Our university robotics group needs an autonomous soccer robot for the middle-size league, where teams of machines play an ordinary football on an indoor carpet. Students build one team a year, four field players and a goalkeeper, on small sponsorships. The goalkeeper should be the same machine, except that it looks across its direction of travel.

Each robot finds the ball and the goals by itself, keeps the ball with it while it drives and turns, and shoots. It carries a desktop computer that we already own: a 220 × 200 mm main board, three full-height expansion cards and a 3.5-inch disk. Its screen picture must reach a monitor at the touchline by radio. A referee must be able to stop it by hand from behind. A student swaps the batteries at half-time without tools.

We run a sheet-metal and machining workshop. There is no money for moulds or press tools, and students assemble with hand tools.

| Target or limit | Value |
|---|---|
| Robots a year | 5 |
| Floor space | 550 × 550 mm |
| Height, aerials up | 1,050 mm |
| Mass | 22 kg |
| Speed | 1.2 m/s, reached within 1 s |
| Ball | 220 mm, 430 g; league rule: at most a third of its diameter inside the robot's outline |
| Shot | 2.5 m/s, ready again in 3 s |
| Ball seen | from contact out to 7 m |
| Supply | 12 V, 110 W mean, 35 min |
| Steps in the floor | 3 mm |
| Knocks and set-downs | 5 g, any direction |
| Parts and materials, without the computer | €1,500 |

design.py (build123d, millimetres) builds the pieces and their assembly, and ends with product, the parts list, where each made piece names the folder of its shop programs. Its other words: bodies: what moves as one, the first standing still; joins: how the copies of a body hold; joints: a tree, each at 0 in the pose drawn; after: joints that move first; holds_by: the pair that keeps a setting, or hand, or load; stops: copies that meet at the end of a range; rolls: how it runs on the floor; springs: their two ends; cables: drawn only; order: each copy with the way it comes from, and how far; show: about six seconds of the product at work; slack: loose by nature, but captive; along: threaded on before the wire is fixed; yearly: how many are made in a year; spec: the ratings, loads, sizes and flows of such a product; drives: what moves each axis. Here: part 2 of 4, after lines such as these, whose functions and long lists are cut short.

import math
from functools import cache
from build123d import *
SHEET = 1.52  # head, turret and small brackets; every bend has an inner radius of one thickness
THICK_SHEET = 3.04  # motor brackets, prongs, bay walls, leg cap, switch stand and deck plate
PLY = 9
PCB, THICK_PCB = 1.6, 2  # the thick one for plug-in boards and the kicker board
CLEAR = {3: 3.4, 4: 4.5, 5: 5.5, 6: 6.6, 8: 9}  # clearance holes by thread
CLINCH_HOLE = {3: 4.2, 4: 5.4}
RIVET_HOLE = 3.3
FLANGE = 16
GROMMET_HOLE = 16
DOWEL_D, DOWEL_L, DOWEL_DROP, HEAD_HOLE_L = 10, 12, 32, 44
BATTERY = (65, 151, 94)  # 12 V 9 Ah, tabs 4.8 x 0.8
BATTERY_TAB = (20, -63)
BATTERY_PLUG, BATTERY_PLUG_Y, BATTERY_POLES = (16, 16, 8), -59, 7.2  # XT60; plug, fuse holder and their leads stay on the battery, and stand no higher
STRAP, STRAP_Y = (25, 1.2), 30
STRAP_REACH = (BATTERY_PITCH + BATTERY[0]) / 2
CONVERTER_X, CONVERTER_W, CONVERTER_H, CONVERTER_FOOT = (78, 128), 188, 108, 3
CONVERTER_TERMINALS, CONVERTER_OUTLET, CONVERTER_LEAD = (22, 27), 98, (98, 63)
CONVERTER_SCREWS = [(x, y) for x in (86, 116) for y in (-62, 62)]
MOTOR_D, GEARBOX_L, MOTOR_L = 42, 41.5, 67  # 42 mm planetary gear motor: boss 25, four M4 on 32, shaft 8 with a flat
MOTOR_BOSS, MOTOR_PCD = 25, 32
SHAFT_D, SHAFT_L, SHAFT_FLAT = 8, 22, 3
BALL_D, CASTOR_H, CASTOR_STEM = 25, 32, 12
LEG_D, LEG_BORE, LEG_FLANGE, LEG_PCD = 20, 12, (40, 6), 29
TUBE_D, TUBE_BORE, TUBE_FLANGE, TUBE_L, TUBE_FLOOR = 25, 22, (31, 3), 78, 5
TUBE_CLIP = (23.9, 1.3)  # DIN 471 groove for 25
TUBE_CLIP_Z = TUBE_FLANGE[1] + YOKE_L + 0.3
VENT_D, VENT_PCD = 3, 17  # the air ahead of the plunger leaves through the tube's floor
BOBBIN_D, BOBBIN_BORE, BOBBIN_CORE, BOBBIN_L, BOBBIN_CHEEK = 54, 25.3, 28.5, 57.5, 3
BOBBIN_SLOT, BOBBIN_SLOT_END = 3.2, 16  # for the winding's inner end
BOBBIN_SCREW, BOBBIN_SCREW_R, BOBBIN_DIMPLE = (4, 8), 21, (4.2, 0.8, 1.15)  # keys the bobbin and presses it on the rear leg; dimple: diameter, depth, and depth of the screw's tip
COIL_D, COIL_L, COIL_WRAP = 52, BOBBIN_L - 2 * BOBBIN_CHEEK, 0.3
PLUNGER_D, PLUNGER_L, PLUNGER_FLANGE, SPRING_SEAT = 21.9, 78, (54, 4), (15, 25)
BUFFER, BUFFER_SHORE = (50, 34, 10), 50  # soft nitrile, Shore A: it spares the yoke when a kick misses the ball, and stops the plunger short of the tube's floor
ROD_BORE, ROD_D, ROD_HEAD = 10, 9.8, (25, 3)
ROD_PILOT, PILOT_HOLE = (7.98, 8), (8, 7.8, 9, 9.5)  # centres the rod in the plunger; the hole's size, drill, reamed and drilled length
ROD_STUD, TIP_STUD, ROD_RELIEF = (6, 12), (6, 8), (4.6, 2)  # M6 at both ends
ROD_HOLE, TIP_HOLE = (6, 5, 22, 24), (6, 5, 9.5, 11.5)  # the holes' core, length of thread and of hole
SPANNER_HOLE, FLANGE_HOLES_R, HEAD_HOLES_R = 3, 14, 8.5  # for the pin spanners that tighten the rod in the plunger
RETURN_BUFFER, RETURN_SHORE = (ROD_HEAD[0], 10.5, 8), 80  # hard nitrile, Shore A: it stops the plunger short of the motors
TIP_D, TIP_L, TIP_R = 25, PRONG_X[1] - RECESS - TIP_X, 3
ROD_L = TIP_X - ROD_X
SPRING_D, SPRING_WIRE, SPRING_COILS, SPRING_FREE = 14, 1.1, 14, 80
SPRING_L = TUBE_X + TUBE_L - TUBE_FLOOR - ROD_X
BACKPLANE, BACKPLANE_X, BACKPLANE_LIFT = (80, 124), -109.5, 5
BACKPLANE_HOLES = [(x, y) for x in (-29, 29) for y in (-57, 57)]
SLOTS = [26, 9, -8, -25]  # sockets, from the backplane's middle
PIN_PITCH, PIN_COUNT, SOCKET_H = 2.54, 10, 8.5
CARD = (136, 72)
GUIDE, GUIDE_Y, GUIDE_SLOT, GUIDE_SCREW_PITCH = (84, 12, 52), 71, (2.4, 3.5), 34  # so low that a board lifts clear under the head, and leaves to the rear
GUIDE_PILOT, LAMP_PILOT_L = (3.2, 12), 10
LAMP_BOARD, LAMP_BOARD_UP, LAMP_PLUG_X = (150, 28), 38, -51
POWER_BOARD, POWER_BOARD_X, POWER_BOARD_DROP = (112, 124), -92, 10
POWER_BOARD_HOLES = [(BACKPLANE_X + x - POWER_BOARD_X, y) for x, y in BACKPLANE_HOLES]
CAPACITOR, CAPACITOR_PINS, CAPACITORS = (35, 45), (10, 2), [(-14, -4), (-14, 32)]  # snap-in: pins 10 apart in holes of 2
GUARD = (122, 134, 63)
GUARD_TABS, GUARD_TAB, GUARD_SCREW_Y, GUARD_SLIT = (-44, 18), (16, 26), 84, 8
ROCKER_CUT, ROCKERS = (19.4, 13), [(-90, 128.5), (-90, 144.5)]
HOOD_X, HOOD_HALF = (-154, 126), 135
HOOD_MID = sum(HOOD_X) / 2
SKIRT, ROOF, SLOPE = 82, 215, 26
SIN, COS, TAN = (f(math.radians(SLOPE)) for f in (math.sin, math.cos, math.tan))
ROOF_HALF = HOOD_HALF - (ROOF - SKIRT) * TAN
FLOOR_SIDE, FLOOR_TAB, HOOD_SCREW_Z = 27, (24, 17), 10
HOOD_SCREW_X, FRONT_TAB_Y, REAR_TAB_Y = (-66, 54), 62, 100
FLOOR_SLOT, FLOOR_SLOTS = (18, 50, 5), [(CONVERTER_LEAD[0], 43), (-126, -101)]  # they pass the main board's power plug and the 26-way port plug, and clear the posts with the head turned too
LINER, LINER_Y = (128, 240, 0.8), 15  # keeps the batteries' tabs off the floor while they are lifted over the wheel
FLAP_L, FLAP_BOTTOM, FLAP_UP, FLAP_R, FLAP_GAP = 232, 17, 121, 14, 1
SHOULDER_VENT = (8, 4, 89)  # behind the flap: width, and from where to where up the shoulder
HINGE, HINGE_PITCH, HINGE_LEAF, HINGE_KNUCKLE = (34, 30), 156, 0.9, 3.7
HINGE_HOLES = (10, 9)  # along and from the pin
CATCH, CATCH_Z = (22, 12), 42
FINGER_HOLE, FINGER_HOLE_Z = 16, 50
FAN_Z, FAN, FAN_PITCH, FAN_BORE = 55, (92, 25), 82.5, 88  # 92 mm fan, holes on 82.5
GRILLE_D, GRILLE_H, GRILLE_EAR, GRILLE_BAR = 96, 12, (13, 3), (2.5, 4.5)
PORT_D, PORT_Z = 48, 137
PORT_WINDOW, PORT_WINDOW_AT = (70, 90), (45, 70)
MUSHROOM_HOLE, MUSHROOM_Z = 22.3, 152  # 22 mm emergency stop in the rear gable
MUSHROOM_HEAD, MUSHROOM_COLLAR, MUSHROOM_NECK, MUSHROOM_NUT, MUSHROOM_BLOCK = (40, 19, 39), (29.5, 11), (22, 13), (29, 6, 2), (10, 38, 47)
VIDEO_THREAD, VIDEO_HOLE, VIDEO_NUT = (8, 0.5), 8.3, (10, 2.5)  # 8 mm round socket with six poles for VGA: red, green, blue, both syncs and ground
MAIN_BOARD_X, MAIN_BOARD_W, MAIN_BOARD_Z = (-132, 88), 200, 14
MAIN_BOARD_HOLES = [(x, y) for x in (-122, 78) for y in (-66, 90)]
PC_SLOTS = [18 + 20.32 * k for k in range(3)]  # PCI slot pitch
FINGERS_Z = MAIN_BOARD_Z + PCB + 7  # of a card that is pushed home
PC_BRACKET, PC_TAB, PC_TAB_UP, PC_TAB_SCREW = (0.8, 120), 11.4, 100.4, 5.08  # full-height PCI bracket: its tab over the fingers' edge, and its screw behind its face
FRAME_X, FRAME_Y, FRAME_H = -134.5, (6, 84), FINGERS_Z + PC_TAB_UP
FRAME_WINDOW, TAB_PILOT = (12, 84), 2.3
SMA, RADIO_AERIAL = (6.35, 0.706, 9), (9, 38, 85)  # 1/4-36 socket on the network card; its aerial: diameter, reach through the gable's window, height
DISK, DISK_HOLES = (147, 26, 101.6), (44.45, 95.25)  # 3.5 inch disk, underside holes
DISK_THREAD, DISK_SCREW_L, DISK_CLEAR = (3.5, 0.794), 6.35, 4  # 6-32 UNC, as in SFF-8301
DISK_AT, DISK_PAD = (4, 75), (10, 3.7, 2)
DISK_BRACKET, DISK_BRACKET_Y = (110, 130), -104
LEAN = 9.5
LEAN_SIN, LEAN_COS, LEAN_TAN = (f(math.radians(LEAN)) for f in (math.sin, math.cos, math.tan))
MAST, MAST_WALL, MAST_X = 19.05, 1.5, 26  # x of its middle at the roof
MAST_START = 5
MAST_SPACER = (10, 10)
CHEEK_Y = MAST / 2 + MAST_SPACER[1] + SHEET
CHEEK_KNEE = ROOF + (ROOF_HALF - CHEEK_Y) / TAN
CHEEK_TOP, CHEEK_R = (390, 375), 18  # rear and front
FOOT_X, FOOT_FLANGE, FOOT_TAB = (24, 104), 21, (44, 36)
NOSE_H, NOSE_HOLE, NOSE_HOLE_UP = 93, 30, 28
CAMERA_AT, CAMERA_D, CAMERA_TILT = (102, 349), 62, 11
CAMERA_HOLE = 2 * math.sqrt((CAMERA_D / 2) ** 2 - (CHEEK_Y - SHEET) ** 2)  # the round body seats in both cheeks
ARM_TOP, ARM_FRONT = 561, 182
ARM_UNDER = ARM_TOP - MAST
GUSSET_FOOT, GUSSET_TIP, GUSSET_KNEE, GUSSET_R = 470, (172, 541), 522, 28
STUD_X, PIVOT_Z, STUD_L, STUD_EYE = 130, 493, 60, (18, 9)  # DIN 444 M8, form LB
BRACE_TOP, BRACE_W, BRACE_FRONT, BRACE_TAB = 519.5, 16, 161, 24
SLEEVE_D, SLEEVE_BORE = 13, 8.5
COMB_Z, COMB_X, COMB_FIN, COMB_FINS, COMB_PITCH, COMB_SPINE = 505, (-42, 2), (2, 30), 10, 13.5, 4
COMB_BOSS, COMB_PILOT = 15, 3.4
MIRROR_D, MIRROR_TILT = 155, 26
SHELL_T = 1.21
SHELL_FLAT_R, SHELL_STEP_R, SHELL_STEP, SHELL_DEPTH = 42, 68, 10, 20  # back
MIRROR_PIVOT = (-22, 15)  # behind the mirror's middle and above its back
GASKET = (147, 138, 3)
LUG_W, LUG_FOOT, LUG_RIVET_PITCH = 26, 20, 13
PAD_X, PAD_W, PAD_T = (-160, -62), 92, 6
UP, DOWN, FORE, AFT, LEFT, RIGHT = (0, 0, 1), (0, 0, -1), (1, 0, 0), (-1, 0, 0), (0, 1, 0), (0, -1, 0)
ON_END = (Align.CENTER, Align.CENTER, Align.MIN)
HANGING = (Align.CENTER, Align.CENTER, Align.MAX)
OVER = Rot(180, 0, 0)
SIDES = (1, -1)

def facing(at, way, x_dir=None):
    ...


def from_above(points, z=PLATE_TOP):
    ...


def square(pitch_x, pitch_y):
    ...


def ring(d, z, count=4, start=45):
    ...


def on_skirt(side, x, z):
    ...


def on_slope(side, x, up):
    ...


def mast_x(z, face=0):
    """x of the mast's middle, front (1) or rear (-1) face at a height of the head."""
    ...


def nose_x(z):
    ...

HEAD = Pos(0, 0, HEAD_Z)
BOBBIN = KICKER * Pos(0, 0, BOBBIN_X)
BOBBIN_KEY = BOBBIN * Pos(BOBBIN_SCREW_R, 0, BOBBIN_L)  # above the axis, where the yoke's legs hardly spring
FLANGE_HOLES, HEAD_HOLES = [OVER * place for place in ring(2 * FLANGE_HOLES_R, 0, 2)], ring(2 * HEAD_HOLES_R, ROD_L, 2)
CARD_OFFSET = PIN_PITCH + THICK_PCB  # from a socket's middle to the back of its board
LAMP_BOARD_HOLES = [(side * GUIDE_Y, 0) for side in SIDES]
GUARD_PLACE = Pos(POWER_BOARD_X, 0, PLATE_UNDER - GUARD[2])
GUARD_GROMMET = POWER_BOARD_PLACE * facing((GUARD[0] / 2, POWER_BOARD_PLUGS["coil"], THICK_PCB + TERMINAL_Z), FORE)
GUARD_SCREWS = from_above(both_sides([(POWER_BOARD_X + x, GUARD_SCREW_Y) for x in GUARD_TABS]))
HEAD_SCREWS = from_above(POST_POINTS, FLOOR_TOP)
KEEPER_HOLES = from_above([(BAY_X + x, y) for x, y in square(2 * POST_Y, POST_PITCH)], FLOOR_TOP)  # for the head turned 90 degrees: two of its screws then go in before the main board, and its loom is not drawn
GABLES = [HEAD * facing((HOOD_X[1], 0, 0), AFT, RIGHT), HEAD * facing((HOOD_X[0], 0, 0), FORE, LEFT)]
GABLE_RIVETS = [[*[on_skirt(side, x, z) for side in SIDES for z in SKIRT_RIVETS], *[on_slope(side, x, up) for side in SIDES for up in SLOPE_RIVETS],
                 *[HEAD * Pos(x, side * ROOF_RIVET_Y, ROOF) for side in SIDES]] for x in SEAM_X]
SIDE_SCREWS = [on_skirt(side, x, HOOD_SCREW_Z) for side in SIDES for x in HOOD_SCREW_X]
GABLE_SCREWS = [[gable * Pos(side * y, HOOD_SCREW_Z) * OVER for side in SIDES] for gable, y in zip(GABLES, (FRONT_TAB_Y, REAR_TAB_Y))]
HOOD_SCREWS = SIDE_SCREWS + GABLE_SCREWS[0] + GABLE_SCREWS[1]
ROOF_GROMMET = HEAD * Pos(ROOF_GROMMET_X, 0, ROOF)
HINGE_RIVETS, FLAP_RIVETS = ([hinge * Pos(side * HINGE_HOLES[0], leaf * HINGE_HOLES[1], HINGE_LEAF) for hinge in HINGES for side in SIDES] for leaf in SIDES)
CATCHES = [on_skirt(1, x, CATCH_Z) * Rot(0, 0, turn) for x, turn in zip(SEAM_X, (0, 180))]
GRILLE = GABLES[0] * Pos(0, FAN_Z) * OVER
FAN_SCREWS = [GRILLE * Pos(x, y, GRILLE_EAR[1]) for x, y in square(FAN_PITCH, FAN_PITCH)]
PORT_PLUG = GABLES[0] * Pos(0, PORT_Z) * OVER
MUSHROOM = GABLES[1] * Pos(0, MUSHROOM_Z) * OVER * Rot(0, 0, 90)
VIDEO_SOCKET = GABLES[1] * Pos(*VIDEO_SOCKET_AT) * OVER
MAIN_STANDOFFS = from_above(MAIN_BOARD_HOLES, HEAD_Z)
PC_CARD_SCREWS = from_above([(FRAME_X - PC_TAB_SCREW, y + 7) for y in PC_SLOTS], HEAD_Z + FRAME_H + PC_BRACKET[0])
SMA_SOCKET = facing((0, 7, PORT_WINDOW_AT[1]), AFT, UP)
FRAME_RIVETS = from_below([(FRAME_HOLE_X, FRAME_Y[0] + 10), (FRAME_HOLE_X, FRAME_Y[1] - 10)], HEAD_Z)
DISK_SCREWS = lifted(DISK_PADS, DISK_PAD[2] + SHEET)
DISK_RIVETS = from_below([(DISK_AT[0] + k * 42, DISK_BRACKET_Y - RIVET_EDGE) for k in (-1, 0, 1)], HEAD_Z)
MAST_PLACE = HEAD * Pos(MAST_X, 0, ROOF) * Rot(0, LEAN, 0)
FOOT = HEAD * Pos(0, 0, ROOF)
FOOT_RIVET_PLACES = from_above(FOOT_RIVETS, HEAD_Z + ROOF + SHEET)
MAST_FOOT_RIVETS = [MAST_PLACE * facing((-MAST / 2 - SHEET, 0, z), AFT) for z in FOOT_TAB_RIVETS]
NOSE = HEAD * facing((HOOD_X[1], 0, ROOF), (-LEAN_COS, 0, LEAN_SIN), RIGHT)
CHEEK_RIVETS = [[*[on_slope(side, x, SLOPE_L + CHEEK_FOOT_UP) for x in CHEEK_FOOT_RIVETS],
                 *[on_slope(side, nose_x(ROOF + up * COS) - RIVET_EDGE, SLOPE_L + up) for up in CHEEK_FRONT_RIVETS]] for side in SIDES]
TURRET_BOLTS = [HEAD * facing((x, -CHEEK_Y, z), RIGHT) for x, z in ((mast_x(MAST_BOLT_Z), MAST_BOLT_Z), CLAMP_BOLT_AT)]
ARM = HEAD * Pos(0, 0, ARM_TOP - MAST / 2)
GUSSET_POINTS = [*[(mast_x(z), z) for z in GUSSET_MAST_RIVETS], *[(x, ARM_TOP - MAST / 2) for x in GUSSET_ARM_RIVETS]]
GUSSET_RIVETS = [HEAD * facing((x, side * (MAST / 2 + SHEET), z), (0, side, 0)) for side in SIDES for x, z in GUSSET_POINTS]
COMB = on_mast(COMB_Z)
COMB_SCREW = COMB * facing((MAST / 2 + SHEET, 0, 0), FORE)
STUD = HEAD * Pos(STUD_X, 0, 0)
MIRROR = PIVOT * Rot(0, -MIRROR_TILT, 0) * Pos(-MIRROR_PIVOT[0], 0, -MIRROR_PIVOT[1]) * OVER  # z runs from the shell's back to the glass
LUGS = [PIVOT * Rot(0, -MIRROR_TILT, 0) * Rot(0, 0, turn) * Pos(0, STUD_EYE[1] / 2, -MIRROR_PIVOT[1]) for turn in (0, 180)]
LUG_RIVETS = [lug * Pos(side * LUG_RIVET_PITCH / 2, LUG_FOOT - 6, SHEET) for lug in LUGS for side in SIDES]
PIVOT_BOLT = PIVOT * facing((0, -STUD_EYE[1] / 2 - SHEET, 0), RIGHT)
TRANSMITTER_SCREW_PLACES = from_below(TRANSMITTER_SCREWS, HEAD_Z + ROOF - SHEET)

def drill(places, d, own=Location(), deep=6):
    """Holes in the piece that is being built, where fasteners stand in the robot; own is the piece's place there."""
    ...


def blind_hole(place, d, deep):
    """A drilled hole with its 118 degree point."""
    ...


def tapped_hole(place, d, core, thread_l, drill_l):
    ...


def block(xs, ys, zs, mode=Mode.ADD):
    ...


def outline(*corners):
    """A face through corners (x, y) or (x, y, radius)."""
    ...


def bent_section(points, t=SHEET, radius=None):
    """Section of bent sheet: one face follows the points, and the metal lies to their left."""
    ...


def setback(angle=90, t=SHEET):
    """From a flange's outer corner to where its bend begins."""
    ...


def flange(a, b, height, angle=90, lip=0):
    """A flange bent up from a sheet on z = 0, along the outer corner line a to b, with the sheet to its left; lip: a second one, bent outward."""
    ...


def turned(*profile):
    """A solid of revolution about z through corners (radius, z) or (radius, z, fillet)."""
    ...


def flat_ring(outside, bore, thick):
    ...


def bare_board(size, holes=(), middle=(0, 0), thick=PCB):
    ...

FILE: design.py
def make_guide_tube():
    r, bore, (flange_d, flange_t) = TUBE_D / 2, TUBE_BORE / 2, TUBE_FLANGE
    with BuildPart() as tube:
        add(turned((bore + 0.5, 0), (flange_d / 2, 0), (flange_d / 2, flange_t), (r, flange_t), (r, TUBE_L - 0.5), (r - 0.5, TUBE_L),
                   (ROD_BORE / 2, TUBE_L), (ROD_BORE / 2, TUBE_L - TUBE_FLOOR), (bore, TUBE_L - TUBE_FLOOR), (bore, 0.5)))
        with Locations((0, 0, TUBE_CLIP_Z)):
            add(flat_ring(TUBE_D + 1, *TUBE_CLIP), mode=Mode.SUBTRACT)
        drill(ring(VENT_PCD, TUBE_L), VENT_D, deep=TUBE_FLOOR)
    return tube.part


def make_coil_bobbin():
    with BuildPart() as bobbin:
        add(flat_ring(BOBBIN_D, BOBBIN_BORE, BOBBIN_L))
        with Locations((0, 0, BOBBIN_CHEEK)):
            add(flat_ring(BOBBIN_D + 1, BOBBIN_CORE, COIL_L), mode=Mode.SUBTRACT)
        with BuildSketch():
            SlotCenterPoint((0, BOBBIN_D / 2), (0, BOBBIN_SLOT_END), BOBBIN_SLOT)
        extrude(amount=BOBBIN_CHEEK, mode=Mode.SUBTRACT)
        blind_hole(BOBBIN.inverse() * BOBBIN_KEY, *BOBBIN_DIMPLE[:2])
    return bobbin.part


def make_plunger():
    r, (flange_d, flange_t), (seat_d, seat_l) = PLUNGER_D / 2, PLUNGER_FLANGE, SPRING_SEAT
    with BuildPart() as plunger:
        add(turned((0, 0), (flange_d / 2 - 0.5, 0), (flange_d / 2, 0.5), (flange_d / 2, flange_t), (r, flange_t), (r, PLUNGER_L - 0.5), (r - 0.5, PLUNGER_L),
                   (seat_d / 2, PLUNGER_L), (seat_d / 2, PLUNGER_L - seat_l), (0, PLUNGER_L - seat_l)))
        tapped_hole(Pos(0, 0, PLUNGER_L - seat_l), *ROD_HOLE)
        with Locations((0, 0, PLUNGER_L - seat_l)):
            for d, deep in zip(PILOT_HOLE[:2], PILOT_HOLE[2:]):
                Cylinder(d / 2, deep, align=HANGING, mode=Mode.SUBTRACT)
        drill(FLANGE_HOLES, SPANNER_HOLE, deep=flange_t)
    return plunger.part


def stud_profile(d, length):
    """Radius and distance from the shoulder."""
    relief_d, relief_l = ROD_RELIEF
    return [(relief_d / 2, 0), (relief_d / 2, relief_l), (d / 2, relief_l), (d / 2, length - 0.7), (d / 2 - 0.7, length), (0, length)]


def rod_profile():
    """Radius and z from the pilot's end to the head's face."""
    pilot, pilot_l, head, neck = ROD_PILOT[0] / 2, ROD_PILOT[1], ROD_HEAD[0] / 2, ROD_L - ROD_HEAD[1]
    return [(pilot - 0.4, -pilot_l), (pilot, 0.4 - pilot_l), (pilot, 0), (ROD_D / 2, 0), (ROD_D / 2, neck), (head, neck), (head, ROD_L)]


def make_kicker_rod():
    with BuildPart() as rod:
        add(turned(*[(r, -ROD_PILOT[1] - z) for r, z in stud_profile(*ROD_STUD)[::-1]], *rod_profile(), *[(r, ROD_L + z) for r, z in stud_profile(*TIP_STUD)]))
        drill(HEAD_HOLES, SPANNER_HOLE, deep=ROD_HEAD[1])
    return rod.part


def make_kicker_tip():
    with BuildPart() as tip:
        add(turned((0, 0), (TIP_D / 2, 0), (TIP_D / 2, TIP_L, TIP_R), (0, TIP_L)))
        tapped_hole(OVER, *TIP_HOLE)
    return tip.part


def make_return_spring():
    return flat_ring(SPRING_D, SPRING_D - 2 * SPRING_WIRE, SPRING_L)


def make_stroke_buffer():
    return flat_ring(*BUFFER)


def make_return_buffer():
    return flat_ring(*RETURN_BUFFER)


# ---------------------------------------------------------------- boards, their guides and guard
def make_backplane():
    return bare_board(BACKPLANE, BACKPLANE_HOLES)


@cache
def make_plug_in_board():
    """Motor, encoder and connection boards have one outline."""
    return bare_board(CARD, middle=(0, CARD[1] / 2), thick=THICK_PCB)


def make_motor_board():
    return make_plug_in_board()


def make_encoder_board():
    return make_plug_in_board()


def make_connection_board():
    return make_plug_in_board()


def make_diagnostic_board():
    return bare_board(LAMP_BOARD, LAMP_BOARD_HOLES)


def make_kicker_board():
    with BuildPart() as board:
        add(bare_board(POWER_BOARD, POWER_BOARD_HOLES, thick=THICK_PCB))
        drill(from_above([(x + side * CAPACITOR_PINS[0] / 2, y) for x, y in CAPACITORS for side in SIDES], 0), CAPACITOR_PINS[1])
    return board.part


GUIDE_SLOT_X = [x + CARD_OFFSET - THICK_PCB / 2 for x in SLOTS]


@cache
def make_left_card_guide():
    length, thick, height = GUIDE
    with BuildPart() as guide:
        Box(*GUIDE, align=ON_END)
        for x in GUIDE_SLOT_X:
            block((x - GUIDE_SLOT[0] / 2, x + GUIDE_SLOT[0] / 2), (-thick / 2, GUIDE_SLOT[1] - thick / 2), (0, height), Mode.SUBTRACT)
        for side in SIDES:
            blind_hole(Pos(side * GUIDE_SCREW_PITCH / 2, 0, 0) * OVER, *GUIDE_PILOT)
        blind_hole(facing((-length / 2, 0, LAMP_BOARD_UP), AFT), TAB_PILOT, LAMP_PILOT_L)
    return guide.part


def make_right_card_guide():
    with BuildPart() as guide:
        add(mirror(make_left_card_guide(), Plane.XZ, mode=Mode.PRIVATE))
    return guide.part


def make_kicker_guard():
    x, y, back = GUARD[0] / 2, GUARD[1] / 2, setback()
    wall, (tab_w, tab_l) = GUARD[2] - back - 1, GUARD_TAB
    with BuildPart() as guard:
        Box(2 * (x - back), 2 * (y - back), SHEET, align=ON_END)
        for side in SIDES:
            add(flange((side * x, -side * (y - back - 0.5)), (side * x, side * (y - back - 0.5)), wall))
            add(flange((side * (x - back - 0.5), side * y), (-side * (x - back - 0.5), side * y), wall))
            for tab in GUARD_TABS:
                add(flange((tab + side * tab_w / 2, side * y), (tab - side * tab_w / 2, side * y), GUARD[2] - SHEET, lip=tab_l))
        block((GUARD_TABS[0] + 14, GUARD_TABS[1] - 14), (-y - 1, y + 1), (wall - 18, wall + 1), Mode.SUBTRACT)  # cable notches
        drill([GUARD_GROMMET], GROMMET_HOLE, GUARD_PLACE, 3)
        _, slit_y, slit_z = (GUARD_PLACE.inverse() * GUARD_GROMMET).position
        block((x - 3, x + 1), (slit_y - GUARD_SLIT / 2, slit_y + GUARD_SLIT / 2), (slit_z, wall + 1), Mode.SUBTRACT)  # the coil's leads slip in from above
        drill(GUARD_SCREWS, CLINCH_HOLE[4], GUARD_PLACE, 15)
    return guard.part


# ---------------------------------------------------------------- head
def make_head_floor():
    rear, front, half, back = HOOD_X[0] + SHEET, HOOD_X[1] - SHEET, HOOD_HALF - SHEET, setback()
    start, end, (tab_w, tab_h) = HOOD_X[0] + FLANGE + 1, HOOD_X[1] - FLANGE - 1, FLOOR_TAB
    with BuildPart() as floor:
        block((rear + back, front - back), (back - half, half - back), (0, SHEET))
        add(flange((start, -half), (end, -half), FLOOR_SIDE))
        add(flange((end, half), (start, half), FLOOR_SIDE))
        for side in SIDES:
            add(flange((front, side * FRONT_TAB_Y - tab_w / 2), (front, side * FRONT_TAB_Y + tab_w / 2), tab_h))
            add(flange((rear, side * REAR_TAB_Y + tab_w / 2), (rear, side * REAR_TAB_Y - tab_w / 2), tab_h))
        drill(HOOD_SCREWS + MAIN_STANDOFFS, CLINCH_HOLE[3], HEAD, 3.2)
        drill(HEAD_SCREWS + KEEPER_HOLES, CLEAR[5], HEAD)
        drill(FRAME_RIVETS + DISK_RIVETS, RIVET_HOLE, HEAD)
        with BuildSketch():
            with Locations(*FLOOR_SLOTS):
                RectangleRounded(*FLOOR_SLOT)
        extrude(amount=SHEET, mode=Mode.SUBTRACT)
    return floor.part


def make_floor_liner():
    with BuildPart() as liner:
        with BuildSketch():
            RectangleRounded(*LINER[:2], 5)
        extrude(amount=LINER[2])
    return liner.part


@cache
def hood_blank():
    half = [(HOOD_HALF, 0), (HOOD_HALF, SKIRT), (ROOF_HALF, ROOF)]
    with BuildPart() as blank:
        with BuildSketch(Plane.YZ.offset(HOOD_X[0])):
            add(bent_section([*half, *[(-y, z) for y, z in half[::-1]]]))
        extrude(amount=HOOD_X[1] - HOOD_X[0])
    return blank.part


def flap_room(gap):
    """The flap's opening in the left skirt and shoulder, made smaller all round by gap."""
    half, top, radius = FLAP_L / 2 - gap, FLAP_UP - gap, FLAP_R - gap
    with BuildPart() as room:
        with BuildSketch(Plane(HEAD.inverse() * on_slope(1, HOOD_MID, 0))):
            add(outline((-half, -5), (half, -5), (half, top, radius), (-half, top, radius)))
        extrude(amount=6, both=True)
        with BuildSketch(Plane(HEAD.inverse() * on_skirt(1, HOOD_MID, 0))):
            add(outline((-half, FLAP_BOTTOM + gap, 3), (half, FLAP_BOTTOM + gap, 3), (half, SKIRT + 5), (-half, SKIRT + 5)))
        extrude(amount=6, both=True)
    return room.part


def make_main_cover():
    with BuildPart() as cover:
        add(hood_blank())
        add(flap_room(0), mode=Mode.SUBTRACT)
        with BuildSketch(Plane(HEAD.inverse() * on_slope(1, HOOD_MID - FLAP_L / 2, (SHOULDER_VENT[1] + SHOULDER_VENT[2]) / 2))):
            RectangleRounded(2 * SHOULDER_VENT[0], SHOULDER_VENT[2] - SHOULDER_VENT[1], 2)
        extrude(amount=-SHEET, mode=Mode.SUBTRACT)
        drill(GABLE_RIVETS[0] + GABLE_RIVETS[1] + HINGE_RIVETS + FOOT_RIVET_PLACES, RIVET_HOLE, HEAD)
        drill(SIDE_SCREWS + CATCHES + TRANSMITTER_SCREW_PLACES, CLEAR[3], HEAD)
        drill([ROOF_GROMMET], GROMMET_HOLE, HEAD)
    return cover.part


def make_access_flap():
    with BuildPart() as flap:
        add(hood_blank())
        add(flap_room(FLAP_GAP), mode=Mode.INTERSECT)
        drill(FLAP_RIVETS, RIVET_HOLE, HEAD)
        drill([on_skirt(1, HOOD_MID, FINGER_HOLE_Z)], FINGER_HOLE, HEAD)
    return flap.part


def hood_corners(inset):
    """The right half of the hood's section, so far inside its outer face, from the bottom up."""
    return [Vector(HOOD_HALF - inset, 0), Vector(HOOD_HALF - inset, SKIRT - inset * math.tan(math.radians(SLOPE / 2))),
            Vector(ROOF_HALF - inset * math.tan(math.radians(45 - SLOPE / 2)), ROOF - inset)]


def gable_blank(end):
    """A gable with five flanges that lie inside the cover; end: 0 front, 1 rear."""
    half = hood_corners(SHEET + setback())
    corners = half + [Vector(-p.X, p.Y) for p in half[::-1]]
    with BuildPart() as gable:
        extrude(outline(*[(p.X, p.Y) for p in corners]), amount=SHEET, dir=UP)
        for a, b in zip(corners, corners[1:]):
            along = (b - a).normalized()
            out = Vector(along.Y, -along.X) * setback()
            add(flange(a + out + along * 0.5 * (a.Y > 0), b + out - along * 0.5 * (b.Y > 0), FLANGE))
        drill(GABLE_RIVETS[end], RIVET_HOLE, GABLES[end])
        drill([*GABLE_SCREWS[end], CATCHES[end]], CLEAR[3], GABLES[end])
    return gable.part


def make_front_gable():
    with BuildPart() as gable:
        add(gable_blank(0))
        drill([GRILLE], FAN_BORE, GABLES[0])
        drill(FAN_SCREWS, CLEAR[5], GABLES[0])
        drill([PORT_PLUG], PORT_D, GABLES[0])
    return gable.part


def make_rear_gable():
    with BuildPart() as gable:
        add(gable_blank(1))
        with BuildSketch():
            with Locations(PORT_WINDOW_AT):
                RectangleRounded(*PORT_WINDOW, 5)
        extrude(amount=SHEET, mode=Mode.SUBTRACT)
        drill([VIDEO_SOCKET], VIDEO_HOLE, GABLES[1])
        drill([MUSHROOM], MUSHROOM_HOLE, GABLES[1])
    return gable.part


def make_flap_catch():
    reach, width = CATCH
    with BuildPart() as catch:
        with BuildSketch():
            with Locations((-width / 2, 0)):
                RectangleRounded(reach + width / 2 - 2, width, 1.5, align=(Align.MIN, Align.CENTER))
            Circle(CLEAR[3] / 2, mode=Mode.SUBTRACT)
        extrude(amount=SHEET)
    return catch.part


def make_fan_grille():
    (ear_d, ear_t), r, (bar, deep) = GRILLE_EAR, GRILLE_D / 2, GRILLE_BAR
    with BuildPart() as grille:
        add(turned((r - 4, 0), (r, 0), (r, GRILLE_H, 3), (r - 4, GRILLE_H)))
        with BuildSketch():
            for turn in (45, 135):
                SlotCenterToCenter(FAN_PITCH * math.sqrt(2), ear_d, rotation=turn)
            Circle(r - 1, mode=Mode.SUBTRACT)
            with GridLocations(FAN_PITCH, FAN_PITCH, 2, 2):
                Circle(CLEAR[5] / 2, mode=Mode.SUBTRACT)
        extrude(amount=ear_t)
        with BuildSketch(Plane.XY.offset(GRILLE_H - deep)):
            for radius in (35, 24):
                Circle(radius + bar / 2)
                Circle(radius - bar / 2, mode=Mode.SUBTRACT)
            Circle(14)
            for turn in (0, 60, 120):
                Rectangle(GRILLE_D - 7, bar, rotation=turn)
        extrude(amount=deep)
    return grille.part


def make_card_frame():
    edge = FRAME_X - FLANGE
    with BuildPart() as frame:
        with BuildSketch(Plane.XZ.offset(-FRAME_Y[1])):
            add(bent_section([(edge, SHEET), (FRAME_X, SHEET), (FRAME_X, FRAME_H), (edge, FRAME_H)]))
        extrude(amount=FRAME_Y[1] - FRAME_Y[0], dir=RIGHT)
        with BuildSketch(Plane.YZ.offset(FRAME_X)):
            with Locations(*[(y + 7, PORT_WINDOW_AT[1]) for y in PC_SLOTS]):
                RectangleRounded(*FRAME_WINDOW, 2)
        extrude(amount=-SHEET, mode=Mode.SUBTRACT)
        drill(FRAME_RIVETS, RIVET_HOLE, HEAD)
        drill(PC_CARD_SCREWS, TAB_PILOT, HEAD)
    return frame.part


def make_disk_bracket():
    length, height = DISK_BRACKET
    with BuildPart() as bracket:
        with BuildSketch(Plane.YZ.offset(DISK_AT[0])):
            add(bent_section([(DISK_BRACKET_Y - FLANGE, SHEET), (DISK_BRACKET_Y, SHEET), (DISK_BRACKET_Y, height)]))
        extrude(amount=length / 2, both=True)
        chamfer(bracket.edges().filter_by(Axis.Y).group_by(Axis.Z)[-1], 20)
        drill(DISK_RIVETS, RIVET_HOLE, HEAD)
        drill(DISK_SCREWS, DISK_CLEAR, HEAD)
    return bracket.part


def make_disk_pad():
    return flat_ring(*DISK_PAD)


# ---------------------------------------------------------------- turret, mast and mirror
CHEEK_INSIDE = ROOF_HALF - SHEET / COS  # half the width between the cheeks at the roof


def make_turret_foot():
    rear, side_bend, tab_bend = mast_x(ROOF, -1) - SHEET / LEAN_COS, 90 + SLOPE, 90 + LEAN
    half = CHEEK_INSIDE - setback(side_bend)
    with BuildPart() as foot:
        block((rear + setback(tab_bend), FOOT_X[1]), (-half, half), (0, SHEET))
        add(flange((FOOT_X[0], -CHEEK_INSIDE), (FOOT_X[1], -CHEEK_INSIDE), FOOT_FLANGE, side_bend))
        add(flange((FOOT_X[1], CHEEK_INSIDE), (FOOT_X[0], CHEEK_INSIDE), FOOT_FLANGE, side_bend))
        add(flange((rear, FOOT_TAB[0] / 2), (rear, -FOOT_TAB[0] / 2), FOOT_TAB[1], tab_bend))
        drill(FOOT_RIVET_PLACES + MAST_FOOT_RIVETS + CHEEK_RIVETS[0][:2] + CHEEK_RIVETS[1][:2], RIVET_HOLE, FOOT, 4)
        drill([ROOF_GROMMET], GROMMET_HOLE + 8, FOOT)
    return foot.part


@cache
def make_left_cheek():
    start, top = 1.2, CHEEK_TOP[0] + 5
    with BuildPart() as cheek:
        with BuildSketch(Plane.YZ):
            add(bent_section([(ROOF_HALF - start * SIN, ROOF + start * COS), (CHEEK_Y, CHEEK_KNEE), (CHEEK_Y, top)]))
        extrude(amount=ARM_FRONT)
        with BuildSketch(Plane.XZ) as side:
            add(outline((mast_x(ROOF, -1), ROOF), (nose_x(ROOF), ROOF), (nose_x(CHEEK_TOP[1]), CHEEK_TOP[1], CHEEK_R), (mast_x(CHEEK_TOP[0], -1), CHEEK_TOP[0], 5)))
            with Locations(CAMERA_AT):
                Circle(CAMERA_HOLE / 2, mode=Mode.SUBTRACT)
        extrude(side.sketch, amount=HOOD_HALF, dir=LEFT, mode=Mode.INTERSECT)
        drill(CHEEK_RIVETS[0], RIVET_HOLE, HEAD)
        drill(TURRET_BOLTS, CLEAR[5], HEAD, 3 * CHEEK_Y)
    return cheek.part


def make_right_cheek():
    with BuildPart() as cheek:
        add(mirror(make_left_cheek(), Plane.XZ, mode=Mode.PRIVATE))
    return cheek.part


def make_turret_front():
    taper = math.atan(LEAN_COS * TAN)
    angle = 90 + math.degrees(math.atan(LEAN_SIN * TAN * math.cos(taper)))
    inset, low = setback(angle) / math.cos(taper), 0.4
    half = lambda up: CHEEK_INSIDE - up * LEAN_COS * TAN
    with BuildPart() as nose:
        extrude(outline((half(low) - inset, low), (half(NOSE_H) - inset, NOSE_H), (inset - half(NOSE_H), NOSE_H), (inset - half(low), low)), amount=SHEET, dir=UP)
        add(flange((half(3), 3), (half(NOSE_H - 3), NOSE_H - 3), FLANGE, angle))
        add(flange((-half(NOSE_H - 3), NOSE_H - 3), (-half(3), 3), FLANGE, angle))
        drill([Pos(0, NOSE_HOLE_UP)], NOSE_HOLE)
        drill(CHEEK_RIVETS[0][2:] + CHEEK_RIVETS[1][2:], RIVET_HOLE, NOSE)
    return nose.part


MAST_END = (ARM_UNDER - ROOF) / LEAN_COS


def make_mast():
    with BuildPart() as mast:
        with BuildSketch(Plane.XY.offset(MAST_START)):
            Rectangle(MAST, MAST)
            Rectangle(MAST - 2 * MAST_WALL, MAST - 2 * MAST_WALL, mode=Mode.SUBTRACT)
        extrude(amount=MAST_END + MAST)
        split(bisect_by=Plane((0, 0, MAST_END), z_dir=(-LEAN_SIN, 0, LEAN_COS)), keep=Keep.BOTTOM)
        drill(MAST_FOOT_RIVETS, RIVET_HOLE, MAST_PLACE)
        drill(GUSSET_RIVETS[:2], RIVET_HOLE, MAST_PLACE, 30)
        drill(TURRET_BOLTS[:1], CLEAR[5], MAST_PLACE, 50)
        drill([COMB_SCREW], CLEAR[4], MAST_PLACE, 50)
    return mast.part


def make_mirror_arm():
    with BuildPart() as arm:
        with BuildSketch(Plane.YZ.offset(MAST_X)):
            Rectangle(MAST, MAST)
            Rectangle(MAST - 2 * MAST_WALL, MAST - 2 * MAST_WALL, mode=Mode.SUBTRACT)
        extrude(amount=ARM_FRONT - MAST_X)
        split(bisect_by=Plane((mast_x(ARM_TOP - MAST / 2, -1), 0, 0), z_dir=(LEAN_COS, 0, -LEAN_SIN)), keep=Keep.TOP)
        drill(GUSSET_RIVETS[2:5], RIVET_HOLE, ARM, 30)
        drill([STUD * Pos(0, 0, ARM_UNDER)], CLEAR[8], ARM)
    return arm.part


def make_mast_gusset():
    tip_x, tip_z = GUSSET_TIP
    with BuildPart() as gusset:
        with BuildSketch():
            add(outline((mast_x(GUSSET_FOOT, -1), GUSSET_FOOT, 2), (mast_x(GUSSET_FOOT, 1), GUSSET_FOOT, 2), (mast_x(GUSSET_KNEE, 1) + 6, GUSSET_KNEE, GUSSET_R),
                        (tip_x, tip_z, 2), (tip_x, ARM_TOP, 1), (mast_x(ARM_TOP, -1), ARM_TOP, 1)))
            with Locations(*GUSSET_POINTS):
                Circle(RIVET_HOLE / 2, mode=Mode.SUBTRACT)
        extrude(amount=SHEET)
    return gusset.part


@cache
def make_mast_spacer():
    return flat_ring(MAST_SPACER[0], CLEAR[5], MAST_SPACER[1])


def make_stud_sleeve():
    return flat_ring(SLEEVE_D, SLEEVE_BORE, ARM_UNDER - BRACE_TOP)


def make_stud_brace():
    foot = BRACE_TOP - BRACE_TAB
    with BuildPart() as brace:
        with BuildSketch(Plane.XZ):
            add(bent_section([(BRACE_FRONT, BRACE_TOP), (mast_x(BRACE_TOP, 1), BRACE_TOP), (mast_x(foot, 1), foot)]))
        extrude(amount=BRACE_W / 2, both=True)
        fillet(brace.edges().filter_by(Axis.Z).group_by(Axis.X)[-1], 6)
        drill([STUD * Pos(0, 0, BRACE_TOP)], CLEAR[8], HEAD)
        drill([COMB_SCREW], CLEAR[4], HEAD)
    return brace.part


def make_mast_comb():
    (fin_t, fin_h), half = COMB_FIN, COMB_PITCH * (COMB_FINS - 1) / 2
    back, notch = -MAST / 2, MAST / 2 + SHEET + 0.3
    with BuildPart() as comb:
        block(COMB_X, (-half, half), (-COMB_SPINE / 2, COMB_SPINE / 2))
        with Locations((sum(COMB_X) / 2, 0, 0)):
            with GridLocations(1, COMB_PITCH, 1, COMB_FINS):
                Box(COMB_X[1] - COMB_X[0], fin_t, fin_h)
        block((back - COMB_BOSS, COMB_X[1]), (-notch - 3, notch + 3), (-fin_h / 2, fin_h / 2))
        block((back, MAST), (-notch, notch), (-fin_h, fin_h), Mode.SUBTRACT)  # straddles the mast and its gussets
        drill([COMB_SCREW], COMB_PILOT, COMB, MAST + SHEET + COMB_BOSS - 2)
    return comb.part


def shell_section():
    """The wall of the mirror shell, from its middle to its lip."""
    return bent_section([(0, 0), (SHELL_FLAT_R, 0), (SHELL_STEP_R, SHELL_STEP), (MIRROR_D / 2, SHELL_STEP), (MIRROR_D / 2, SHELL_DEPTH)], SHELL_T, 2.5)


def make_mirror_shell():
    with BuildPart() as shell:
        with BuildSketch(Plane.XZ):
            add(shell_section())
        revolve(axis=Axis.Z)
        drill(LUG_RIVETS, RIVET_HOLE, MIRROR)
    return shell.part


def make_mirror_gasket():
    return flat_ring(*GASKET)

def make_mirror_lug():
    with BuildPart() as lug:
        with BuildSketch(Plane.YZ):
            add(bent_section([(0, MIRROR_PIVOT[1] + 10), (0, 0), (LUG_FOOT, 0)]))
        extrude(amount=LUG_W / 2, both=True)
        fillet(lug.edges().filter_by(Axis.Y).group_by(Axis.Z)[-1], 8)
        drill([PIVOT_BOLT], 8.2, LUGS[0], 20)
        drill(LUG_RIVETS[:2], RIVET_HOLE, LUGS[0], 3)
    return lug.part


def make_roof_pad():
    with BuildPart() as pad:
        with BuildSketch():
            RectangleRounded(PAD_X[1] - PAD_X[0], PAD_W, 8)
        extrude(amount=PAD_T)
    return pad.part


# ---------------------------------------------------------------- bought: fasteners
def shank(d, length, point=False):
    tip = [(0.1 * d, -length), (d / 2, 0.8 * d - length)] if point else [(0.38 * d, -length), (d / 2, 0.12 * d - length)]
    return [(0, -length), *tip]


def hexagon_socket(across, top, deep):
    with Locations((0, 0, top - deep)):
        add(hexagon(across, deep + 1), mode=Mode.SUBTRACT)


def cross_recess(d, top):
    with Locations((0, 0, top)):
        Box(d, d / 4, 0.8 * d, mode=Mode.SUBTRACT)
        Box(d / 4, d, 0.8 * d, mode=Mode.SUBTRACT)


@cache
def hexagon(across, height):
    with BuildPart() as prism:
        with BuildSketch():
            RegularPolygon(across / 2, 6, major_radius=False)
        extrude(amount=height)
    return prism.part


@cache
def pan_screw(d, length, tapping=False):
    head, high = (1.9 * d, 0.83 * d) if tapping else {3: (5.6, 2.4), 3.5: (6.9, 2.5), 4: (8, 3.1), 5: (9.5, 3.7)}[d]
    with BuildPart() as screw:
        add(turned(*shank(d, length, tapping), (d / 2, 0), (head / 2, 0), (head / 2, high, 0.55 * high), (0, high)))
        cross_recess(d, high)
    return screw.part


@cache
def button_screw(d, length):
    head, high, key = {4: (7.6, 2.2, 2.5), 5: (9.5, 2.75, 3), 6: (10.5, 3.3, 4), 8: (14, 4.4, 5)}[d]
    with BuildPart() as screw:
        add(turned(*shank(d, length), (d / 2, 0), (head / 2, 0), (head / 2, high, 0.85 * high), (0, high)))
        hexagon_socket(key, high, 0.6 * high)
    return screw.part


@cache
def countersunk_screw(d, length):
    with BuildPart() as screw:
        add(turned(*shank(d, length), (d / 2, -0.62 * d), (1.12 * d, 0), (0, 0)))
        hexagon_socket({4: 2.5, 6: 4}[d], 0, 0.44 * d)
    return screw.part


@cache
def wood_screw(length):
    with BuildPart() as screw:
        add(turned((0, -length), (0.15, -length), (2, 4.8 - length), (2, -2), (4, 0), (0, 0)))
        cross_recess(4, 0)
    return screw.part


@cache
def set_screw(d, length):
    with BuildPart() as screw:
        add(turned(*shank(d, length), (d / 2, 0), (0, 0)))
        hexagon_socket(d / 2, 0, 2)
    return screw.part


@cache
def nut(d, across, high, collar=0):
    with BuildPart() as part:
        add(hexagon(across, high))
        if collar:
            Cylinder(0.47 * across, high + collar, align=ON_END)
        Hole(d / 2)
    return part.part


def clinch_nut(d):
    body, high = {3: (6.3, 1.5), 4: (7.9, 2)}[d]
    return turned((d / 2, -0.9), (CLINCH_HOLE[d] / 2, -0.9), (CLINCH_HOLE[d] / 2, 0), (body / 2, 0), (body / 2, high), (d / 2, high))


@cache
def blind_rivet(grip):
    """3.2 mm, dome head, as set."""
    return turned((0, -grip - 3.2), (1.7, -grip - 3.2), (2.3, -grip - 1.3), (2.3, -grip), (1.6, -grip), (1.6, 0), (3.35, 0), (3.35, 0.45), (2.1, 1.1), (1, 1.3), (1, 0.4), (0, 0.4))


@cache
def circlip(groove, thick, wide, lug, gap):
    inner = groove / 2
    with BuildPart() as clip:
        with BuildSketch():
            with Locations((0, 0.2 * wide)):
                Circle(inner + 0.8 * wide)
            Rectangle(gap + 1.6 * lug, inner + lug, align=(Align.CENTER, Align.MAX))
            Circle(inner + lug, mode=Mode.INTERSECT)
            Circle(inner, mode=Mode.SUBTRACT)
            Rectangle(gap, inner + 2 * lug, align=(Align.CENTER, Align.MAX), mode=Mode.SUBTRACT)
        extrude(amount=thick)
    return clip.part


def make_cross_dowel():
    with BuildPart() as dowel:
        Cylinder(DOWEL_D / 2, DOWEL_L, align=HANGING)
        Box(DOWEL_D, 1.5, 3, mode=Mode.SUBTRACT)
        drill([facing((0, 0, -DOWEL_L / 2), FORE)], 5)
    return dowel.part


def make_square_nut():
    with BuildPart() as part:
        Box(13, 13, 6.5, align=ON_END)
        Hole(4)
    return part.part


def make_mirror_stud():
    eye_d, eye_t = STUD_EYE
    with BuildPart() as stud:
        Cylinder(4, STUD_L, align=ON_END)
        Cylinder(eye_d / 2, eye_t, rotation=(90, 0, 0))
        Cylinder(4.05, eye_t, rotation=(90, 0, 0), mode=Mode.SUBTRACT)
    return stud.part


def make_grommet():
    r = GROMMET_HOLE / 2
    return turned((6, 2), (10.5, 2, 0.8), (10.5, 0), (r, 0), (r, -SHEET), (10.5, -SHEET), (10.5, -SHEET - 2, 0.8), (6, -SHEET - 2))


def make_slot_edging():
    width, length, r = FLOOR_SLOT
    with BuildPart() as edging:
        with BuildSketch(Plane.XY.offset(-1.2)):
            RectangleRounded(width + 5, length + 5, r + 2.5)
            RectangleRounded(width - 2.4, length - 2.4, r - 1.2, mode=Mode.SUBTRACT)
        extrude(amount=SHEET + 2.4)
        with BuildSketch():
            Rectangle(width + 6, length + 6)
            RectangleRounded(width, length, r, mode=Mode.SUBTRACT)
        extrude(amount=SHEET, mode=Mode.SUBTRACT)
    return edging.part


def stick_on_foot(base, top, high):
    return turned((0, 0), (base / 2, 0), (top / 2, -high), (0, -high))


def make_port_plug():
    r = PORT_D / 2
    with BuildPart() as plug:
        add(turned((0, 1.5), (r + 2, 1.5, 1), (r + 2, 0), (r - 0.05, 0), (r - 0.05, -SHEET), (r + 0.5, -SHEET - 0.4), (r - 0.6, -10), (r - 1.8, -10), (r - 1.4, 0), (0, 0)))
        with PolarLocations(r, 6):
            Box(6, 3, 10, align=HANGING, mode=Mode.SUBTRACT)
    return plug.part


@cache
def hinge_leaf(side):
    """side 1: the fixed leaf with the outer knuckles and the pin; -1: the moving leaf."""
    (length, width), r = HINGE, HINGE_KNUCKLE / 2
    knuckles = [(-length / 2, -length / 6), (length / 6, length / 2)] if side > 0 else [(0.1 - length / 6, length / 6 - 0.1)]
    with BuildPart() as leaf:
        block((-length / 2, length / 2), (side * (r + 0.2), side * width / 2), (0, HINGE_LEAF))
        for start, end in knuckles:
            block((start, end), (0, side * (r + 0.3)), (0, HINGE_LEAF))
            with Locations(facing((start, 0, r), FORE)):
                Cylinder(r, end - start, align=ON_END)
        with Locations(facing((0, 0, r), FORE)):
            Cylinder(0.95 if side > 0 else 0.98, length, mode=Mode.ADD if side > 0 else Mode.SUBTRACT)
        with Locations(*[(x * HINGE_HOLES[0], side * HINGE_HOLES[1]) for x in SIDES]):
            Hole(RIVET_HOLE / 2)
    return leaf.part


# ---------------------------------------------------------------- bought: base units
def make_gearbox():
    with BuildPart() as box:
        Cylinder(MOTOR_D / 2, GEARBOX_L, align=HANGING)
        chamfer(box.edges().filter_by(GeomType.CIRCLE), 0.4)
        Cylinder(MOTOR_BOSS / 2, 2.5, align=ON_END)
        drill(ring(MOTOR_PCD, 0), 4, deep=8)
        drill([Location()], SHAFT_D + 0.2, deep=8)
    return box.part


def make_motor():
    end = -GEARBOX_L - MOTOR_L
    with BuildPart() as motor:
        add(turned((0, end - 2), (6.7, end - 2), (6.7, end), (20.9, end, 1.2), (20.9, -GEARBOX_L), (0, -GEARBOX_L)))
        with Locations((13.8, 0, end - 2.5), (-13.8, 0, end - 2.5)):
            Box(0.5, 3.8, 7)  # terminals
    return motor.part


def make_motor_shaft():
    with BuildPart() as shaft:
        add(turned((0, -8), (SHAFT_D / 2, -8), (SHAFT_D / 2, SHAFT_L - 0.4), (SHAFT_D / 2 - 0.4, SHAFT_L), (0, SHAFT_L)))
        block((SHAFT_FLAT, SHAFT_D), (-SHAFT_D, SHAFT_D), (SHAFT_L - 16, SHAFT_L), Mode.SUBTRACT)
    return shaft.part


BALL_Z = BALL_D / 2 - CASTOR_H


def make_castor_cup():
    with BuildPart() as cup:
        with Locations((0, 0, BALL_Z)):
            Sphere(BALL_D / 2 + 2)
        block((-BALL_D, BALL_D), (-BALL_D, BALL_D), (-2 * CASTOR_H, BALL_Z - 6), Mode.SUBTRACT)
        Cylinder(LEG_D / 2, 9, align=HANGING)
        Cylinder(4, CASTOR_STEM, align=ON_END)
        with Locations((0, 0, BALL_Z)):
            Sphere(BALL_D / 2 + 0.05, mode=Mode.SUBTRACT)
    return cup.part


def make_castor_ball():
    with BuildPart() as ball:
        Sphere(BALL_D / 2)
    return ball.part


def make_battery():
    with BuildPart() as battery:
        Box(*BATTERY, align=ON_END)
        fillet(battery.edges().filter_by(Axis.Z), 3)
        with BuildSketch(Plane.XY.offset(BATTERY[2] - 12)):
            Rectangle(*BATTERY[:2])
            RectangleRounded(BATTERY[0] - 1, BATTERY[1] - 1, 2.5, mode=Mode.SUBTRACT)
        extrude(amount=1, mode=Mode.SUBTRACT)  # the lid's seam
        with Locations(*[(side * BATTERY_TAB[0], BATTERY_TAB[1], BATTERY[2]) for side in SIDES]):
            Box(0.8, 4.8, 6.5, align=ON_END)
    return battery.part


def make_fuse_holder():
    with BuildPart() as holder:
        block((-6, 6), (-6, 24), (0, BATTERY_PLUG[2]))
        fillet(holder.edges().filter_by(Axis.Z), 2)
        Box(0.76, 4.8, 7, align=ON_END, mode=Mode.SUBTRACT)  # grips the 0.8 tab
    return holder.part


@cache
def battery_connector(side):
    """side 1: the plug on the battery, with a shroud that is cut off at one corner; -1: the socket on the robot's leads."""
    width, length, high = BATTERY_PLUG
    wall = 1 if side > 0 else 0.98
    x, low, top = width / 2 - wall, wall, high - wall
    with BuildPart() as half:
        block((-width / 2, width / 2), (0, side * length), (0, high))
        with BuildSketch(Plane.XZ):
            add(outline((-x, low), (x, low), (x, top), (2 - x, top), (-x, top - 2)))
        extrude(amount=length / 2, dir=LEFT, mode=Mode.SUBTRACT if side > 0 else Mode.ADD)
    return half.part


def make_battery_strap():
    (width, thick), reach, top = STRAP, STRAP_REACH, BATTERY[2]
    with BuildPart() as strap:
        with BuildSketch(Plane.XZ):
            add(outline((reach + thick, -PLY - thick, thick), (reach + thick, top + thick, thick), (-reach - thick, top + thick, thick), (-reach - thick, -PLY - thick, thick)))
            add(outline((reach, -PLY), (reach, top), (-reach, top), (-reach, -PLY)), mode=Mode.SUBTRACT)
        extrude(amount=width / 2, both=True)
    return strap.part


def make_charging_plug():
    with BuildPart() as plug:
        block((-26, 0), (-8, 8), (-5, 5))
        block((-18, -8), (-10, -8), (-2, 2))  # latch
        with Locations(*[facing((-26, y, 0), AFT) for y in (-5, 0, 5)]):
            Hole(1.6, 8)
    return plug.part


CONVERTER_L = CONVERTER_X[1] - CONVERTER_X[0]
CONVERTER_THREADS = [(x - sum(CONVERTER_X) / 2, y) for x, y in CONVERTER_SCREWS]


def make_converter_case():
    middle = CONVERTER_FOOT + CONVERTER_H / 2
    with BuildPart() as case:
        with Locations((0, 0, middle)):
            Box(CONVERTER_L, CONVERTER_W, CONVERTER_H)
            fillet(case.edges().filter_by(Axis.Z), 2)
            Box(CONVERTER_L - 2, CONVERTER_W - 2, CONVERTER_H - 2, mode=Mode.SUBTRACT)
        with Locations(*CONVERTER_THREADS):
            Cylinder(5, 12, align=ON_END)
            Cylinder(2, 10, align=ON_END, mode=Mode.SUBTRACT)
        with BuildSketch(Plane.YZ.offset(CONVERTER_L / 2)):
            with Locations((-4, middle + 15)):
                with HexLocations(4.5, 19, 7):
                    Circle(3, mode=Mode.ADD)
        extrude(amount=-1, mode=Mode.SUBTRACT)
        with BuildSketch(Plane.XZ):
            with Locations((8, middle + 8)):
                with GridLocations(9, 16, 4, 5):
                    Rectangle(3, 10)
        extrude(amount=CONVERTER_W, both=True, mode=Mode.SUBTRACT)
        with Locations((CONVERTER_L / 2 + 2.5, *CONVERTER_TERMINALS)):
            Box(9, 28, 12)  # bush for the battery's leads
        drill([facing((CONVERTER_L / 2, CONVERTER_TERMINALS[0] + 4 * side, CONVERTER_TERMINALS[1]), FORE) for side in SIDES], 4, deep=8)
        drill([Pos(CONVERTER_LEAD[0] - sum(CONVERTER_X) / 2, CONVERTER_LEAD[1], CONVERTER_FOOT + CONVERTER_H)], 10)
    return case.part


def make_converter_board():
    back = 1 - CONVERTER_L / 2
    with BuildPart() as board:
        block((back, back + 4), (-88, 88), (16, 104))
        block((back, back + 36), (-22, 18), (42, 82))  # transformer
        for y in (-84, 76):
            block((back, back + 42), (y, y + 8), (24, 98))  # heat sinks
        block((back, back + 14), (CONVERTER_TERMINALS[0] - 7, CONVERTER_TERMINALS[0] + 7), (CONVERTER_TERMINALS[1] - 5, CONVERTER_TERMINALS[1] + 5))  # input terminals
        block((back, back + 38), (56, 70), (CONVERTER_OUTLET - 12, CONVERTER_OUTLET))  # where its output lead is soldered on
        with Locations(*[facing((back, y, z), FORE) for y in (-42, 38) for z in (36, 60, 84)]):
            Cylinder(9, 34, align=ON_END)  # capacitors
    return board.part


@cache
def make_rocker_housing():
    length, width = 19.2 - 0.3, ROCKER_CUT[1] - 0.3
    with BuildPart() as housing:
        Box(21, 15, 2, align=ON_END)
        Box(length, width, 12.5, align=HANGING)
        with BuildSketch(Plane.XZ):
            Polygon((9.4, -THICK_SHEET), (9.7, -THICK_SHEET), (10.2, -4.5), (9.4, -9), align=None)  # snap wedges
            mirror(about=Plane.YZ)
        extrude(amount=2.9, both=True)
        block((-8.45, 8.45), (-5.65, 5.65), (-4.6, 2), Mode.SUBTRACT)
        with Locations(*[(x, 0, -12.5) for x in (-7, 7)]):
            Box(0.8, 4.8, 7.5, align=HANGING)
    return housing.part


@cache
def make_rocker():
    with BuildPart() as rocker:
        with BuildSketch(Plane.XZ):
            Polygon((-8.2, -1), (8.2, -1), (8.2, 2.4), (0, 2.4), (-8.2, 5.4), align=None)
        extrude(amount=5.65, both=True)
    return rocker.part


def make_stop_button():
    with BuildPart() as button:
        add(turned((0, -18), (5, -18), (5, -12), (6, -12), (6, 0), (7, 0), (7, 1.5), (4.5, 1.5), (4.5, 4, 1), (0, 4)))
        with Locations((-2.5, 0, -18), (2.5, 0, -18)):
            Box(0.5, 2.2, 5, align=HANGING)
    return button.part


def make_mushroom_body():
    (collar, collar_h), (neck, neck_l) = MUSHROOM_COLLAR, MUSHROOM_NECK
    return turned((0, -neck_l), (neck / 2, -neck_l), (neck / 2, 0), (collar / 2, 0), (collar / 2, collar_h, 1.2), (9.1, collar_h), (9.1, 5), (0, 5))


def make_mushroom_head():
    d, high, top = MUSHROOM_HEAD
    return turned((0, 10), (9, 10), (9, top - high), (d / 2, top - high, 1.5), (d / 2, top, high / 2), (0, top))


def make_mushroom_nut():
    d, high, panel = MUSHROOM_NUT
    with BuildPart() as ring_nut:
        with Locations((0, 0, -panel - high)):
            add(flat_ring(d, MUSHROOM_NECK[0], high))
            with PolarLocations(d / 2, 12):
                Cylinder(d / 20, high, align=ON_END, mode=Mode.SUBTRACT)
    return ring_nut.part


def make_mushroom_contacts():
    (width, length, deep), neck_l = MUSHROOM_BLOCK, MUSHROOM_NECK[1]
    with BuildPart() as contacts:
        with Locations((0, 0, -neck_l)):
            Box(MUSHROOM_COLLAR[0], MUSHROOM_COLLAR[0], 6, align=HANGING)
            fillet(contacts.edges().filter_by(Axis.Z), 2)
            Box(width, length, deep - neck_l, align=HANGING)
        with Locations(*[(0, side * length / 2, 8 - deep) for side in SIDES]):
            Box(4.5, 12, 4.5, mode=Mode.SUBTRACT)  # screw terminals
    return contacts.part


def make_slot_socket():
    with BuildPart() as socket:
        Box(2 * PIN_PITCH, PIN_COUNT * PIN_PITCH, SOCKET_H, align=ON_END)
        with Locations((0, 0, SOCKET_H)):
            with GridLocations(PIN_PITCH, PIN_PITCH, 2, PIN_COUNT):
                Box(0.6, 0.64, 6.5, align=HANGING, mode=Mode.SUBTRACT)  # grips the 0.64 pin
    return socket.part


def make_board_plug():
    """Right-angle header on a plug-in board's lower edge."""
    with BuildPart() as plug:
        block((-PIN_COUNT * PIN_PITCH / 2, PIN_COUNT * PIN_PITCH / 2), (0, PIN_PITCH), (0, 2 * PIN_PITCH))
        with Locations(facing((0, 0, PIN_PITCH), RIGHT, FORE)):
            with GridLocations(PIN_PITCH, PIN_PITCH, PIN_COUNT, 2):
                Box(0.64, 0.64, 6, align=ON_END)
    return plug.part


@cache
def make_capacitor():
    d, high = CAPACITOR
    return turned((0, 0), (d / 2, 0, 1), (d / 2, high, 1.5), (0, high))


# ---------------------------------------------------------------- bought: head units
def make_main_board():
    with BuildPart() as board:
        block(MAIN_BOARD_X, (-MAIN_BOARD_W / 2, MAIN_BOARD_W / 2), (0, PCB))
        with Locations(*MAIN_BOARD_HOLES):
            Hole(CLEAR[3] / 2)
        for y in PC_SLOTS:
            block((FRAME_X + 40, FRAME_X + 125), (y - 4.5, y + 4.5), (PCB, PCB + 15))
            block((FRAME_X + 42, FRAME_X + 123), (y - PCB / 2, y + PCB / 2), (PCB + 7, PCB + 15), Mode.SUBTRACT)
        block((-116, -64), (-46, -38), (PCB, 11))  # parallel and serial port headers
        block((-116, -64), (-28, -22), (PCB, 11))
        block((-60, 72), (-66, -62), (PCB, 32))  # memory module
        block((52, 62), (30, 74), (PCB, 14))  # power socket
        block((-50, -20), (-34, -4), (PCB, 4))  # chipset
        block((4, 60), (-48, 8), (PCB, 9))  # processor in its socket
    return board.part


def make_processor_cooler():
    with BuildPart() as cooler:
        Box(54, 52, 5, align=ON_END)
        with GridLocations(1, 5, 1, 11):
            Box(54, 2, 36, align=ON_END)
    return cooler.part


def pc_card(length, height, radio=False):
    """An expansion card with its bracket, from the card frame's face."""
    thick, bracket_l = PC_BRACKET
    with BuildPart() as card:
        block((thick, length), (-PCB / 2, PCB / 2), (FINGERS_Z + 9, FINGERS_Z + height))
        block((42.5, 122.5), (-PCB / 2, PCB / 2), (FINGERS_Z, FINGERS_Z + 9))
        block((0, thick), (-2, 16), (FRAME_H - bracket_l, FRAME_H + thick))
        block((-PC_TAB, 0), (-2, 16), (FRAME_H, FRAME_H + thick))
        block((thick, 14), (0, 13), (58, 90))  # socket
        block((50, 78), (0, 4), (56, 84))  # chips
        block((90, 116), (0, 3), (50, 62))
        with Locations((-PC_TAB_SCREW, 7, FRAME_H + thick)):
            Hole(2, 1)
        if radio:
            with Locations(SMA_SOCKET):
                Cylinder(SMA[0] / 2, SMA[2], align=ON_END)
    return card.part


def make_network_aerial():
    d, reach, height = RADIO_AERIAL
    with BuildPart() as aerial:
        add(turned((SMA[0] / 2, 2.5), (d / 2, 2.5), (d / 2, reach + d / 2, 3), (0, reach + d / 2), (0, SMA[2]), (SMA[0] / 2, SMA[2])))
        with Locations(facing((0, 0, reach - 1), FORE)):
            add(turned((0, 0), (d / 2 - 0.5, 0), (d / 3, height, 2), (0, height)))
    return aerial.part


def make_disk():
    length, thick, width = DISK
    with BuildPart() as disk:
        Box(length, width, thick, align=ON_END)
        fillet(disk.edges().filter_by(Axis.Z), 3)
        with Locations((-22, 0, thick)):
            Cylinder(44, 1.2, mode=Mode.SUBTRACT)  # the lid's dish over the platters
        drill(from_above(square(*DISK_HOLES), 0), DISK_THREAD[0])
    return disk.part


def make_fan_frame():
    side, deep = FAN
    with BuildPart() as frame:
        with BuildSketch(Plane.XY, Plane.XY.offset(deep - 4)):
            RectangleRounded(side, side, 4)
        extrude(amount=4)
        Cylinder(side / 2 - 0.2, deep, align=ON_END)
        Hole(FAN_BORE / 2 + 0.1)
        Cylinder(18.5, 3, align=ON_END)
        Box(side - 2, 4.2, 3, align=ON_END)
        Box(4.2, side - 2, 3, align=ON_END)
        with GridLocations(FAN_PITCH, FAN_PITCH, 2, 2):
            Hole(4.3 / 2)
    return frame.part
